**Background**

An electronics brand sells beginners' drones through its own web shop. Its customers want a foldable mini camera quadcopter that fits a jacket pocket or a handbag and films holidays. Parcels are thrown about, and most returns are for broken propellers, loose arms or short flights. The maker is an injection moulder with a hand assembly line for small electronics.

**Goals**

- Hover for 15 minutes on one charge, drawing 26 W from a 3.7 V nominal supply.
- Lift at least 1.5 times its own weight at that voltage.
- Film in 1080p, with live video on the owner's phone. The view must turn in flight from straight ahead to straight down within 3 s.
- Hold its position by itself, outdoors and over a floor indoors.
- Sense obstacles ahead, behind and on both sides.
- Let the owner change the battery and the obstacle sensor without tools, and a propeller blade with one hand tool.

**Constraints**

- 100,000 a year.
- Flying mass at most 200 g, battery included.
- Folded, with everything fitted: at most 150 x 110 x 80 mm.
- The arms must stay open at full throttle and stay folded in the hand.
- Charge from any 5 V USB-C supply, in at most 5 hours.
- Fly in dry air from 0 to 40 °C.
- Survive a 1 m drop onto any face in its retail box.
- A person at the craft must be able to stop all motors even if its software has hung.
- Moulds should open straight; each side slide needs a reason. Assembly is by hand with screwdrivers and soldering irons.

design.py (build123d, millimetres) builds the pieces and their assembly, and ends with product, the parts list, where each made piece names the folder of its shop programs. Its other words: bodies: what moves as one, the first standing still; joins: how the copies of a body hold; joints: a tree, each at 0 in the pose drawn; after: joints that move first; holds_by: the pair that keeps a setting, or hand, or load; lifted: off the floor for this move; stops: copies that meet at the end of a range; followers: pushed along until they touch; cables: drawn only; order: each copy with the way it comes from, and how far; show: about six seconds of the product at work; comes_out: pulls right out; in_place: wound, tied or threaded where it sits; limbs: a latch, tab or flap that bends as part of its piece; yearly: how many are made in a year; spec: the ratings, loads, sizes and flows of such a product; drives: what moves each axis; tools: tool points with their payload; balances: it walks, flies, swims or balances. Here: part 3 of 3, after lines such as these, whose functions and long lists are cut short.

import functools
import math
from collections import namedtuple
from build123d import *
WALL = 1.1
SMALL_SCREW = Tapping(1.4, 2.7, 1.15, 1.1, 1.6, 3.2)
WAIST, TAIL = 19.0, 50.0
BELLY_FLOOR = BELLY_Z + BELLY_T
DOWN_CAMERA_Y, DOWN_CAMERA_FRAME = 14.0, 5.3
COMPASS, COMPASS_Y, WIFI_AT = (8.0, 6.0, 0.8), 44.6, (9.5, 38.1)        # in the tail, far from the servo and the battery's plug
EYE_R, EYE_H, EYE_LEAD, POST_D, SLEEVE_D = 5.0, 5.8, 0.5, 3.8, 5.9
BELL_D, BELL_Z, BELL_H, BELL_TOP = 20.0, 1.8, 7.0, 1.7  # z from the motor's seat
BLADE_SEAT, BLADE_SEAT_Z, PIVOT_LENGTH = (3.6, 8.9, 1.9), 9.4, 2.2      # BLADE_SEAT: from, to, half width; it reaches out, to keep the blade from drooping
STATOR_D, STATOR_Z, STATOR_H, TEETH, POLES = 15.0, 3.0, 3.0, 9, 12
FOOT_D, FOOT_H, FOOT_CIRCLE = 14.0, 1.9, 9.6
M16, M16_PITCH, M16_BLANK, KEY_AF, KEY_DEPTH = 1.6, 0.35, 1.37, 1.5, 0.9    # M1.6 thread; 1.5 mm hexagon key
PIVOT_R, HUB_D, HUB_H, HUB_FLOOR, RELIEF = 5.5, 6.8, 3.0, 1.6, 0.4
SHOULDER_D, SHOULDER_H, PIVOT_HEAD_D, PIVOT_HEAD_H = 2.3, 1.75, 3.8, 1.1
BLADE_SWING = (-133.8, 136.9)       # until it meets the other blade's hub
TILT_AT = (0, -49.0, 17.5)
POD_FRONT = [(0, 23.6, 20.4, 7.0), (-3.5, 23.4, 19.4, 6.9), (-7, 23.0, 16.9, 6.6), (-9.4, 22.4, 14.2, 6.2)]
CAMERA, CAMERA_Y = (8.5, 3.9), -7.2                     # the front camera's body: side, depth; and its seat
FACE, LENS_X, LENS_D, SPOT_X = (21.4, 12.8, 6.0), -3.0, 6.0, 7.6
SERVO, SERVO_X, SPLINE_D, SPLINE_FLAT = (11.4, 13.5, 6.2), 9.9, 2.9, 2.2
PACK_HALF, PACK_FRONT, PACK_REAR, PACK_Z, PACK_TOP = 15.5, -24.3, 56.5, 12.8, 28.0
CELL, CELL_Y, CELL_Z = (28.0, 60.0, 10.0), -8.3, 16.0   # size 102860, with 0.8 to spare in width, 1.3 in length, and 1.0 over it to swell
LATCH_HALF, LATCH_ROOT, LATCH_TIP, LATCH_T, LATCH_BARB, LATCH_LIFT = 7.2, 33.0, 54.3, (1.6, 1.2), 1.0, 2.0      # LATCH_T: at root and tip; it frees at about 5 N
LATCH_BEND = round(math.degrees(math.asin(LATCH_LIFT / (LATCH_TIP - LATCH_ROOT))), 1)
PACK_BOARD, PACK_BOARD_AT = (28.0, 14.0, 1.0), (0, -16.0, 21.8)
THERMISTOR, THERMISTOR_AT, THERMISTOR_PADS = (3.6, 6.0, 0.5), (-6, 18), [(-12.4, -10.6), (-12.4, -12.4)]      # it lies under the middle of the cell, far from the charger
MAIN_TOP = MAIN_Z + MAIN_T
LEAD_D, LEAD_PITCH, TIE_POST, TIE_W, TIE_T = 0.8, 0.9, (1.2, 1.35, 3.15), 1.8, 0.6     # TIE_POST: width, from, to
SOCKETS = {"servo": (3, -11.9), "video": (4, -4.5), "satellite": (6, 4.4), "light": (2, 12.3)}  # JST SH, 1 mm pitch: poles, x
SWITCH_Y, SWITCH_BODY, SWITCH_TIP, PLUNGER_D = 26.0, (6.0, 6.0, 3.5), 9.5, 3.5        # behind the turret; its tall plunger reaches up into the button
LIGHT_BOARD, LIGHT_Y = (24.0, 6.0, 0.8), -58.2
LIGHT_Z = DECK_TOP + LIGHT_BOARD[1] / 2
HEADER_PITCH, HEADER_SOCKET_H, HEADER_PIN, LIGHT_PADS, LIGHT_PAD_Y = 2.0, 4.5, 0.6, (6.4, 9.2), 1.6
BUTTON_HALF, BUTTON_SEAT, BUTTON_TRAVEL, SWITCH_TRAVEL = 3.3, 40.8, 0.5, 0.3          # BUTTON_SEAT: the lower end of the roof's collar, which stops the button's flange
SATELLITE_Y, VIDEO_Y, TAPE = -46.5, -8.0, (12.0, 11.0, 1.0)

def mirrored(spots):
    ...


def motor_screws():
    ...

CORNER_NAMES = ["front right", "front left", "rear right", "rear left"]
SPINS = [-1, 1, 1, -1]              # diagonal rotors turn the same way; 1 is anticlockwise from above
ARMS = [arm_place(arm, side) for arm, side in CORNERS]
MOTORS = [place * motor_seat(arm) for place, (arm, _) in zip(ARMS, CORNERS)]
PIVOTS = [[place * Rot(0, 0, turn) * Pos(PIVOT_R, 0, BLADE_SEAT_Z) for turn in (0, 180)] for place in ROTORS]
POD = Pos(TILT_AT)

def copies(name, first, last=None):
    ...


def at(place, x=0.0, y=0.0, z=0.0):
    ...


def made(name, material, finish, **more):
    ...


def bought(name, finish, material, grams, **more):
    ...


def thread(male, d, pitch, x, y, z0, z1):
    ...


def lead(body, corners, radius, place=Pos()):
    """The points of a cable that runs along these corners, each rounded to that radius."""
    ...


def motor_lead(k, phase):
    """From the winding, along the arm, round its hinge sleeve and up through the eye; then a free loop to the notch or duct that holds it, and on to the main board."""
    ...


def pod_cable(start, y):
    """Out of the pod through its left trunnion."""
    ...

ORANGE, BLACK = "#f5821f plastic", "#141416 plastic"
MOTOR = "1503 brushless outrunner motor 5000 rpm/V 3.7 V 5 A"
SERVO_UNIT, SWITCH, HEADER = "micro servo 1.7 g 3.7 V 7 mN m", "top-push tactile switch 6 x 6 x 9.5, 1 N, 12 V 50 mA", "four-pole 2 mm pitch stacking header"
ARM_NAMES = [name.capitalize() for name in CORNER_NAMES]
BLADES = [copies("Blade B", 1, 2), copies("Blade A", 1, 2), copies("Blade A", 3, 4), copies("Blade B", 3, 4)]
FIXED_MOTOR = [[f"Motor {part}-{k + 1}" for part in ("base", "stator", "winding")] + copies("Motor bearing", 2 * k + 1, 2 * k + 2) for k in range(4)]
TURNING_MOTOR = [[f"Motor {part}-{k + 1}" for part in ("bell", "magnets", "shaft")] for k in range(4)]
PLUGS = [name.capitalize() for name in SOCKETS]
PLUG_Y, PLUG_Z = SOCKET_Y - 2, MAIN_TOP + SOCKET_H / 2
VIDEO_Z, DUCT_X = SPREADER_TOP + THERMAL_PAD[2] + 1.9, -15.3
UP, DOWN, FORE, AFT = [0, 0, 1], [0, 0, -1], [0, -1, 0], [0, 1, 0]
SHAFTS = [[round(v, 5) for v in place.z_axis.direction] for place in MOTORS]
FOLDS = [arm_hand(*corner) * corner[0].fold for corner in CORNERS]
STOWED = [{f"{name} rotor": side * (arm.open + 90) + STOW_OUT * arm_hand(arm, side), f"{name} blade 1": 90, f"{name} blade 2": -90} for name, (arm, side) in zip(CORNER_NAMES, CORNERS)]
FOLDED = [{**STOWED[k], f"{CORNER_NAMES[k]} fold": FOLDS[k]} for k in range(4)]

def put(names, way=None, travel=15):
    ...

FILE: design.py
def arm_steps(k):
    return {"group": CORNER_NAMES[k], "steps": [
        put(f"{ARM_NAMES[k]} arm-1"), put(FIXED_MOTOR[k] + TURNING_MOTOR[k], SHAFTS[k]), put(copies("Motor screw", 3 * k + 1, 3 * k + 3), [-v for v in SHAFTS[k]]),
        put(f"{ARM_NAMES[k]} cover-1", DOWN), put(copies("Cover screw", 3 * k + 1, 3 * k + 3), DOWN)]}


product = {
    "name": "Mini folding camera quadcopter",
    "yearly": 100000,
    "pieces": {
        **{name: piece for n in ("Lower shell", "Top shell", "Belly cover", "Power button", "Battery tray", "Battery lid") for name, piece in made(n, "ABS", ORANGE).items()},
        **{name: piece for n in ARM_NAMES for part in ("arm", "cover") for name, piece in made(f"{n} {part}", "PA6-GF30", ORANGE).items()},
        **{name: piece for n in ("Pod front", "Pod rear", "Right cheek", "Left cheek", "Turret base", "Turret floor", "Turret cap") for name, piece in made(n, "ABS", BLACK).items()},
        **{name: piece for n in ("Main board", "Light board", "Battery board") for name, piece in made(n, "FR4", "#1f4fa8 plastic").items()},
        **made("Turret board", "FR4", BLACK),
        **made("Detent spring", "steel C45", "blackened steel", flexible=True),
        **made("Heat spreader", "aluminium 1050-H14", "aluminium"),
        **made("Light band", "PC", "#1857b5 plastic"),
        **made("Camera face", "acrylic", "#26262b plastic"),
        **made("Turret face", "PC", "#26262b plastic"),
        **made("Blade A", "PA6", "#4a4d52 plastic"),
        **made("Blade B", "PA6", "#4a4d52 plastic"),
        # Blade screws carry a dry nylon locking patch, and each spare blade comes with a new one; motor screws go in with a drop of medium thread locker
        **made("Blade screw", "cold-heading steel C10C", "nickel", threads=[thread(True, M16, M16_PITCH, 0, 0, -PIVOT_LENGTH, -M16_PITCH)]),
        "Motor base": bought(MOTOR, "black paint", "aluminium", 0.8, threads=[thread(False, M16, M16_PITCH, x, y, 0, FOOT_H) for x, y in motor_screws()]),
        "Motor bearing": bought(MOTOR, "steel", "steel", 0.15),
        "Motor stator": bought(MOTOR, "steel", "steel", 1.6),
        "Motor winding": bought(MOTOR, "copper", "copper", 1.6),
        "Motor bell": bought(MOTOR, "#c9520f paint", "aluminium", 2.2, threads=[thread(False, M16, M16_PITCH, x, y, BLADE_SEAT_Z - RELIEF, BELL_Z + BELL_H - BELL_TOP) for x, y in mirrored([(PIVOT_R, 0)])]),
        "Motor magnets": bought(MOTOR, "nickel", "steel", 1.3),
        "Motor shaft": bought(MOTOR, "steel", "steel", 0.25),
        "Servo case": bought(SERVO_UNIT, BLACK, "ABS", 1.6),
        "Servo output": bought(SERVO_UNIT, "white plastic", "PA6", 0.1),
        "Front camera": bought("1080p camera module 3.3 V 0.3 W", "#1d2440 plastic", "PC", 0.9),
        "Downward camera": bought("optical-flow camera module 3.3 V 0.1 W", BLACK, "PC", 0.6),
        "Video module": bought("5 GHz Wi-Fi video module 3.7 V 1.3 W", "nickel", "FR4", 3.2),
        "Satellite module": bought("GPS module with 15 mm patch antenna 3.3 V 0.15 W", "#d9c9a3 plastic", "ceramic", 4.6),
        "Compass module": bought("three-axis compass module 3.3 V 0.01 W", "#1f4fa8 plastic", "FR4", 0.2),
        "Wi-Fi antenna": bought("5 GHz self-adhesive film antenna", BLACK, "PET", 0.2),
        "Wire antenna": bought("2.4 GHz wire antenna", "white plastic", "copper", 0.1),
        "Cell": bought("lithium polymer pouch cell 102860, 3.7 V 1800 mAh 15C", "aluminium", "aluminium", 36),
        "Thermistor": bought("film NTC thermistor 10 kOhm B3435, with leads", "#b5651d plastic", "PET", 0.05),
        "Power socket": bought("two-pole blade battery socket 20 A", BLACK, "PA6", 0.5),
        "Power plug": bought("two-pole blade battery plug 20 A, with guide flanges", BLACK, "PA6", 0.8),
        "Charging socket": bought("USB-C receptacle 5 V 3 A", "stainless steel", "stainless steel", 0.5),
        "Turret socket": bought("four-pole 2 mm pitch socket", BLACK, "PA6", 0.15),
        "Turret header": bought(HEADER, BLACK, "PA6", 0.45),
        "Header pin": bought(HEADER, "brass", "brass", 0.06),
        "Infrared emitter": bought("side-looking infrared LED 940 nm 1.3 V 20 mA 0.026 W", "#2a2f55 plastic", "PC", 0.03),
        "Infrared receiver": bought("top-looking 38 kHz infrared receiver 3.3 V, 4 mm dome", BLACK, "PC", 0.25),
        "Switch case": bought(SWITCH, "nickel", "PA6", 0.2),
        "Switch plunger": bought(SWITCH, BLACK, "PA6", 0.1),
        **{f"{n} {part}": bought(f"JST SH {SOCKETS[n.lower()][0]}-pole {part} 1 A", "white plastic", "PA6", 0.08) for n in PLUGS for part in ("socket", "plug")},
        "Barometer foam": bought("open-cell foam cap 5.4 x 5.4 x 3", "black foam", "foam", 0.01),
        "Foam tape": bought("double-sided foam tape pad 12 x 11 x 1", "white foam", "foam", 0.03),
        "Thermal pad": bought("self-adhesive thermal pad 18 x 20 x 0.5, 1.5 W/mK", "grey rubber", "silicone", 0.4),
        "Cable tie": bought("cable tie 1.8 x 60, cut short", "white plastic", "PA6", 0.05, flexible=True),
        "Motor screw": {"bought": "ISO7045 M1.6x3"},
        "Shell screw": {"bought": "TAPPING 1.7x6"},
        "Hinge screw": {"bought": "TAPPING 1.7x10"},
        "Small screw": {"bought": "TAPPING 1.4x5"},
        "Turret screw": {"bought": "TAPPING 1.4x8"},
        "Cover screw": bought("countersunk thread-forming screw 1.4 x 4", "zinc steel", "steel", 0.05, threads=[thread(True, SMALL_SCREW.d, -0.5, 0, 0, -0.65, -4)]),
    },
    "bodies": {
        "body": ["Lower shell-1"],
        **{f"{name} arm": [f"{ARM_NAMES[k]} arm-1", f"{ARM_NAMES[k]} cover-1", *FIXED_MOTOR[k], *copies("Motor screw", 3 * k + 1, 3 * k + 3), *copies("Cover screw", 3 * k + 1, 3 * k + 3)] for k, name in enumerate(CORNER_NAMES)},
        **{f"{name} rotor": TURNING_MOTOR[k] + copies("Blade screw", 2 * k + 1, 2 * k + 2) for k, name in enumerate(CORNER_NAMES)},
        **{f"{name} blade {n + 1}": [BLADES[k][n]] for k, name in enumerate(CORNER_NAMES) for n in (0, 1)},
        "pod": ["Pod front-1", "Pod rear-1", "Camera face-1", "Front camera-1", "Servo case-1", *copies("Small screw", 7, 8)],
        "battery": ["Battery tray-1", "Battery lid-1", "Cell-1", "Thermistor-1", "Battery board-1", "Power socket-1", "Charging socket-1", "Small screw-9"],
        "button": ["Power button-1"],
        "plunger": ["Switch plunger-1"],
    },
    "joins": [
        ["Camera face-1", "Pod front-1", "glue"], ["Front camera-1", "Pod front-1", "glue"], ["Servo case-1", "Pod rear-1", "glue"], ["Servo output-1", "Right cheek-1", "glue"],     # its flats carry the torque
        *[[name, "Lower shell-1", "tie"] for name in copies("Cable tie", 1, 2)],
        ["Turret face-1", "Turret cap-1", "glue"], ["Turret base-1", "Top shell-1", "snap"],
        *[[name, "Turret board-1", "solder"] for name in copies("Infrared emitter", 1, 4) + ["Infrared receiver-1"] + copies("Header pin", 1, 4)],
        *[[name, "Main board-1", "solder"] for name in ["Turret socket-1", "Power plug-1", "Switch case-1", "Wire antenna-1"] + [f"{n} socket-1" for n in PLUGS]],
        # Plugs and header pins are gripped by their sockets' spring contacts, and pull out by hand
        *[[f"{n} plug-1", f"{n} socket-1", "press"] for n in PLUGS], *[[pin, "Turret socket-1", "press"] for pin in copies("Header pin", 1, 4)],
        ["Barometer foam-1", "Main board-1", "glue"], ["Light board-1", "Lower shell-1", "glue"],
        ["Foam tape-1", "Lower shell-1", "glue"], ["Satellite module-1", "Foam tape-1", "glue"],
        ["Heat spreader-1", "Belly cover-1", "glue"], ["Thermal pad-1", "Heat spreader-1", "glue"], ["Video module-1", "Thermal pad-1", "glue"],
        ["Downward camera-1", "Belly cover-1", "glue"], ["Wi-Fi antenna-1", "Belly cover-1", "glue"], ["Compass module-1", "Belly cover-1", "glue"],
        # The lid is glued with two-part acrylic adhesive, and clipped until it sets; the cell is stuck down with tape
        ["Battery lid-1", "Battery tray-1", "glue"], ["Cell-1", "Battery tray-1", "glue"], ["Thermistor-1", "Battery tray-1", "glue"],
        *[[name, "Battery board-1", "solder"] for name in ("Cell-1", "Power socket-1", "Charging socket-1")],
    ],

    "joints": [
        # The arms are folded with the craft in the hand: the rear ones first.
        *[{"name": f"{name} fold", "type": "hinge", "on": "body", "moves": f"{name} arm", "at": at(ARMS[k], z=EYE_H / 2), "axis": UP, "range": sorted((0, FOLDS[k])),
           "after": {**STOWED[k], **(FOLDED[k + 2] if k < 2 else {})}, "holds_by": [f"Detent spring-{k + 1}", f"{ARM_NAMES[k]} arm-1"], "lifted": True} for k, name in enumerate(CORNER_NAMES)],
        *[{"name": f"{name} rotor", "type": "hinge", "on": f"{name} arm", "moves": f"{name} rotor", "at": at(MOTORS[k], z=STATOR_Z + STATOR_H / 2), "axis": SHAFTS[k]} for k, name in enumerate(CORNER_NAMES)],
        # A blade is free on its screw, and the rotor's spin flings it straight.
        *[{"name": f"{name} blade {n + 1}", "type": "hinge", "on": f"{name} rotor", "moves": f"{name} blade {n + 1}", "at": at(PIVOTS[k][n], z=SHOULDER_H / 2), "axis": SHAFTS[k],
           "range": sorted(SPINS[k] * end for end in BLADE_SWING), "holds_by": "load"}
          for k, name in enumerate(CORNER_NAMES) for n in (0, 1)],
        {"name": "camera tilt", "type": "hinge", "on": "body", "moves": "pod", "at": list(TILT_AT), "axis": [1, 0, 0], "range": [0, 90]},
        {"name": "battery", "type": "slide", "on": "body", "moves": "battery", "at": [0, TAIL, PACK_Z], "axis": AFT, "range": [0, PACK_REAR - PACK_FRONT], "comes_out": True,
         "after": {"latch": LATCH_BEND}, "holds_by": ["Battery tray-1", "Belly cover-1"]},
        {"name": "power button", "type": "slide", "on": "body", "moves": "button", "at": [0, SWITCH_Y, BUTTON_SEAT], "axis": DOWN, "range": [0, BUTTON_TRAVEL], "holds_by": "hand"},
        {"name": "switch", "type": "slide", "on": "body", "moves": "plunger", "at": [0, SWITCH_Y, MAIN_TOP + SWITCH_BODY[2]], "axis": DOWN, "range": [0, SWITCH_TRAVEL]},
    ],
    "followers": [{"joint": "switch", "between": ["Switch plunger-1", "Power button-1"], "toward": -1}],
    "stops": [
        *[{"joint": f"{name} fold", "at": end, "between": [f"{ARM_NAMES[k]} arm-1", "Top shell-1" if k < 2 else "Lower shell-1"]} for k, name in enumerate(CORNER_NAMES) for end in (0, FOLDS[k])],
        *[{"joint": f"{name} blade {n + 1}", "at": SPINS[k] * end, "between": [BLADES[k][n], BLADES[k][1 - n]]} for k, name in enumerate(CORNER_NAMES) for n in (0, 1) for end in BLADE_SWING],
        {"joint": "battery", "at": 0, "between": ["Battery lid-1", "Lower shell-1"]},
        {"joint": "latch", "at": LATCH_BEND, "between": ["latch", "Battery lid-1"]},
        {"joint": "power button", "at": 0, "between": ["Power button-1", "Top shell-1"]},
        {"joint": "power button", "at": BUTTON_TRAVEL, "between": ["Power button-1", "Switch plunger-1"]},
        {"joint": "switch", "at": SWITCH_TRAVEL, "between": ["Switch plunger-1", "Switch case-1"]},
    ],
    "limbs": [{"name": "latch", "of": "Battery tray-1", "box": [[-LATCH_HALF - 0.3, LATCH_ROOT, PACK_Z - 2.5], [LATCH_HALF + 0.3, LATCH_TIP + 0.3, PACK_Z + LATCH_T[0] + 0.3]],
               "at": [0, LATCH_ROOT, PACK_Z + LATCH_T[0] / 2], "axis": [1, 0, 0], "range": [0, LATCH_BEND]}],
    "drives": [
        # 5000 rpm/V gives 1.9 mN m an ampere, less 0.37 A of losses: 3 A rated. Hover takes 4.2 mN m and 2.6 A at 8,400 rpm. With 0.18 ohm a motor circuit and
        # 0.04 ohm of supply, 3.7 V give 11,100 rpm, 7.4 mN m and 4.2 A, a thrust of 1.75 times the weight; on a full cell the controllers hold this speed.
        *[{"joint": f"{name} rotor", "by": [f"Motor stator-{k + 1}", f"Motor bell-{k + 1}"], "rated": 0.005, "peak": 0.0074, "speed": 66600, "brake": False} for k, name in enumerate(CORNER_NAMES)],
        {"joint": "camera tilt", "by": ["Servo output-1", "Servo case-1"], "rated": 0.005, "peak": 0.007, "speed": 45, "brake": False},
    ],
    "tools": [{"on": "Camera face-1", "at": at(POD, LENS_X, POD_FRONT[-1][0] - WALL), "payload_kg": 0}],
    "balances": True,
    # Rails. VBAT: the cell, 3.7 V, through the battery board's protection (it trips at 24 A), the power socket and the power plug; 7 A in hover, 17.5 A peak.
    #   VSW: VBAT behind the main board's master switch, for all drives, the video module and the light. 3V3: two regulators on VBAT, 0.3 A each, which the on/off chip enables.
    #   VBUS: the USB-C socket, 5 V 0.5 A, charges the cell while the pack is out; the thermistor under the cell, on two wires, allows it from 0 to 45 C.
    # Motors: a sensorless three-phase bridge and its controller each, on VSW; three 26 AWG leads through the arm, 4.2 A peak. No brakes or encoders.
    # Servo: VSW and a timer output, three-core cable. Front and downward camera: the video module, by their own cables. Video module: VSW and a serial port, four cores.
    # Satellite module: 3V3 and a serial port, four cores; compass module: 3V3 and I2C, four cores from the same plug.
    # Light board: VSW and a low-side switch, two wires. Turret: 3V3 and a serial line each way, by its header.
    # Stop: each press of the power button toggles the on/off chip, which opens the master switch without any program, and so cuts all drives; the handset's stop cuts the throttle.
    "cables": [
        *[{"d": LEAD_D, "finish": f"{colour} rubber", "through": motor_lead(k, phase)} for k in range(4) for phase, colour in enumerate(("red", "yellow", "black"))],
        {"d": 0.9, "finish": "orange rubber", "through": pod_cable([(SERVO_X - SERVO[0], 5, 0), (-4, 5, 0), (-9.5, 0.6, -0.8)], 0.6) + lead("body", [
            (-12.2, TILT_AT[1] + 0.6, TILT_AT[2] - 0.8), (DUCT_X, TILT_AT[1] + 0.6, TILT_AT[2] - 0.8), (DUCT_X, TILT_AT[1], PLUG_Z - 1), (DUCT_X + 1, -41, PLUG_Z), (SOCKETS["servo"][1], -34, PLUG_Z), (SOCKETS["servo"][1], PLUG_Y, PLUG_Z)], 3.0)},
        {"d": 0.9, "finish": "black rubber", "through": pod_cable([(LENS_X - 2.5, CAMERA_Y + 3.9, -0.8), (LENS_X - 2.5, -0.3, -0.8)], -0.6) + lead("body", [
            (-12.2, TILT_AT[1] - 0.6, TILT_AT[2] - 0.8), (DUCT_X, TILT_AT[1] - 0.6, TILT_AT[2] - 0.8), (DUCT_X, TILT_AT[1] - 1.4, 36), (DUCT_X, -40, 33.2), (-10.5, -32.4, 33.2), (-10, -32.2, 20), (-9.6, -29.6, VIDEO_Z), (-6, -23, VIDEO_Z), (-6, VIDEO_Y - 12, VIDEO_Z)], 3.0)},
        {"d": 1.0, "finish": "grey rubber", "through": lead("body", [(SOCKETS["video"][1], PLUG_Y, PLUG_Z), (SOCKETS["video"][1], -32.4, PLUG_Z), (-2, -32.4, 20), (0.5, -29.6, VIDEO_Z), (0.5, VIDEO_Y - 12, VIDEO_Z)], 3.2)},
        {"d": 1.2, "finish": "grey rubber", "through": lead("body", [(SOCKETS["satellite"][1], PLUG_Y, PLUG_Z), (SOCKETS["satellite"][1], -31, PLUG_Z), (SOCKETS["satellite"][1], -35.5, PLUG_Z - 0.9), (SOCKETS["satellite"][1], SATELLITE_Y + 9, PLUG_Z - 0.9)], 4)},
        *[{"d": 0.6, "finish": f"{colour} rubber", "through": lead("body", [(x, PLUG_Y, PLUG_Z), (x, -47, PLUG_Z), (pad, -56.3, LIGHT_Z + LIGHT_PAD_Y), (pad, LIGHT_Y, LIGHT_Z + LIGHT_PAD_Y)], 2.5)}
          for colour, x, pad in zip(("red", "black"), (SOCKETS["light"][1] - 0.5, SOCKETS["light"][1] + 0.5), LIGHT_PADS)],
        {"d": 0.9, "finish": "black rubber", "through": lead("body", [(0, VIDEO_Y + 12, VIDEO_Z + 0.4), (0, DOWN_CAMERA_Y - 4.1, VIDEO_Z + 0.4)], 3)},
        {"d": 0.8, "finish": "grey rubber", "through": lead("body", [
            (8, VIDEO_Y + 12, VIDEO_Z), (8, 28, VIDEO_Z), (WIFI_AT[0], WIFI_AT[1] - 4, BELLY_FLOOR + 0.9), (WIFI_AT[0], WIFI_AT[1] - 1.25, BELLY_FLOOR + 0.9)], 3)},
        {"d": 0.9, "finish": "grey rubber", "through": lead("body", [
            (SOCKETS["satellite"][1] + 1.2, PLUG_Y, PLUG_Z), (SOCKETS["satellite"][1] + 1.2, -32.4, PLUG_Z), (4.8, -32.4, 20), (4.8, -29.6, VIDEO_Z), (4.8, -25.5, VIDEO_Z), (11.4, -22, VIDEO_Z),
            (11.4, 30, VIDEO_Z + 1), (0, 36, VIDEO_Z), (0, COMPASS_Y - COMPASS[1] / 2 - 2, BELLY_FLOOR + 1.7), (0, COMPASS_Y - COMPASS[1] / 2, BELLY_FLOOR + 1.7)], 3)},
        *[{"d": 0.4, "finish": "black rubber", "through": lead("battery", [
            (THERMISTOR_AT[0] - u, THERMISTOR_AT[1], CELL_Z - 0.25), (THERMISTOR_AT[0] - u, CELL_Y + 3, CELL_Z - 1), (THERMISTOR_AT[0] - u, y, CELL_Z - 1), (x, y, CELL_Z - 1), (x, y, PACK_BOARD_AT[2])], 1.5)}
          for u, (x, y) in zip((0.5, -0.5), THERMISTOR_PADS)],
    ],
    "order": [
        *[arm_steps(k) for k in range(4)],
        {"group": "camera", "steps": [
            put("Pod front-1"), put("Front camera-1", AFT), put(["Servo case-1", "Servo output-1"], AFT), put("Pod rear-1", AFT), put(copies("Small screw", 7, 8), AFT),
            put("Camera face-1", FORE), put("Right cheek-1", [1, 0, 0]), put("Left cheek-1", [-1, 0, 0])]},
        {"group": "flight board", "steps": [
            put("Main board-1"), put(["Turret socket-1", "Wire antenna-1", "Barometer foam-1"] + [f"{n} socket-1" for n in PLUGS], UP), put(["Switch case-1", "Switch plunger-1"], UP), put("Power plug-1", DOWN)]},
        {"group": "sensor board", "steps": [put("Turret board-1"), put(copies("Infrared emitter", 1, 4) + ["Infrared receiver-1"], UP), put(["Turret header-1"] + copies("Header pin", 1, 4), DOWN)]},
        {"group": "turret", "steps": [
            put("Turret base-1"), put("Turret floor-1", UP), put("@sensor board", UP, 30), put("Turret cap-1", UP), put(copies("Turret screw", 1, 2), DOWN, 25), put("Turret face-1", FORE)]},
        {"group": "belly", "steps": [put("Belly cover-1"), put(["Heat spreader-1", "Downward camera-1", "Wi-Fi antenna-1", "Compass module-1"], UP), put("Thermal pad-1", UP), put("Video module-1", UP)]},
        {"group": "charger", "steps": [put("Battery board-1"), put(["Power socket-1", "Charging socket-1"], UP)]},
        {"group": "pack", "steps": [put("Battery tray-1"), put("@charger", UP), put("Small screw-9", UP), put("Thermistor-1", UP), put("Cell-1", UP), put("Battery lid-1", UP)]},
        put("Lower shell-1"), put("@camera", DOWN, 25), put(copies("Small screw", 5, 6), UP),
        put(["Foam tape-1", "Light board-1", "Light band-1"], UP), put("Satellite module-1", UP),
        put(copies("Detent spring", 3, 4), DOWN), put("@rear right", DOWN, 20), put("@rear left", DOWN, 20),
        # The video module's cables are plugged in, and the compass's is led up the chest, before the belly closes.
        put("@belly", DOWN), put(copies("Shell screw", 5, 8), DOWN),
        put("@front right", UP), put("@front left", UP), put(copies("Detent spring", 1, 2), UP), {**put(copies("Cable tie", 1, 2)), "in_place": "tied"},
        # The twelve motor leads are soldered as soon as the board is screwed down.
        put("@flight board", UP, 20), put(copies("Small screw", 1, 4), UP), *[put(f"{n} plug-1", FORE, 4) for n in PLUGS],
        put("Power button-1", UP), put("Top shell-1", UP, 20), put(copies("Shell screw", 1, 4) + copies("Hinge screw", 1, 2), DOWN, 30),
        *[put(names, SHAFTS[k]) for k in range(4) for names in (BLADES[k], copies("Blade screw", 2 * k + 1, 2 * k + 2))],
        put("@pack", AFT, 80), put("@turret", UP),
    ],
    "show": [
        {"light": True, "seconds": 0.3},
        {"move": {**{f"{name} rotor": 1440 * spin for name, spin in zip(CORNER_NAMES, SPINS)}, "camera tilt": 90}, "seconds": 2.2, "steady": True},
        {"move": {"camera tilt": 0, **{joint: value + 1440 * SPINS[k] * joint.endswith("rotor") for k in range(4) for joint, value in STOWED[k].items()}}, "seconds": 1},
        {"move": {f"{CORNER_NAMES[k]} fold": FOLDS[k] for k in (2, 3)}, "seconds": 1.2},
        {"move": {f"{CORNER_NAMES[k]} fold": FOLDS[k] for k in (0, 1)}, "seconds": 1.2},
    ],
    "spec": {"grams": 178, "volts": 3.7, "watts": 26, "run_hours": 0.23},
}
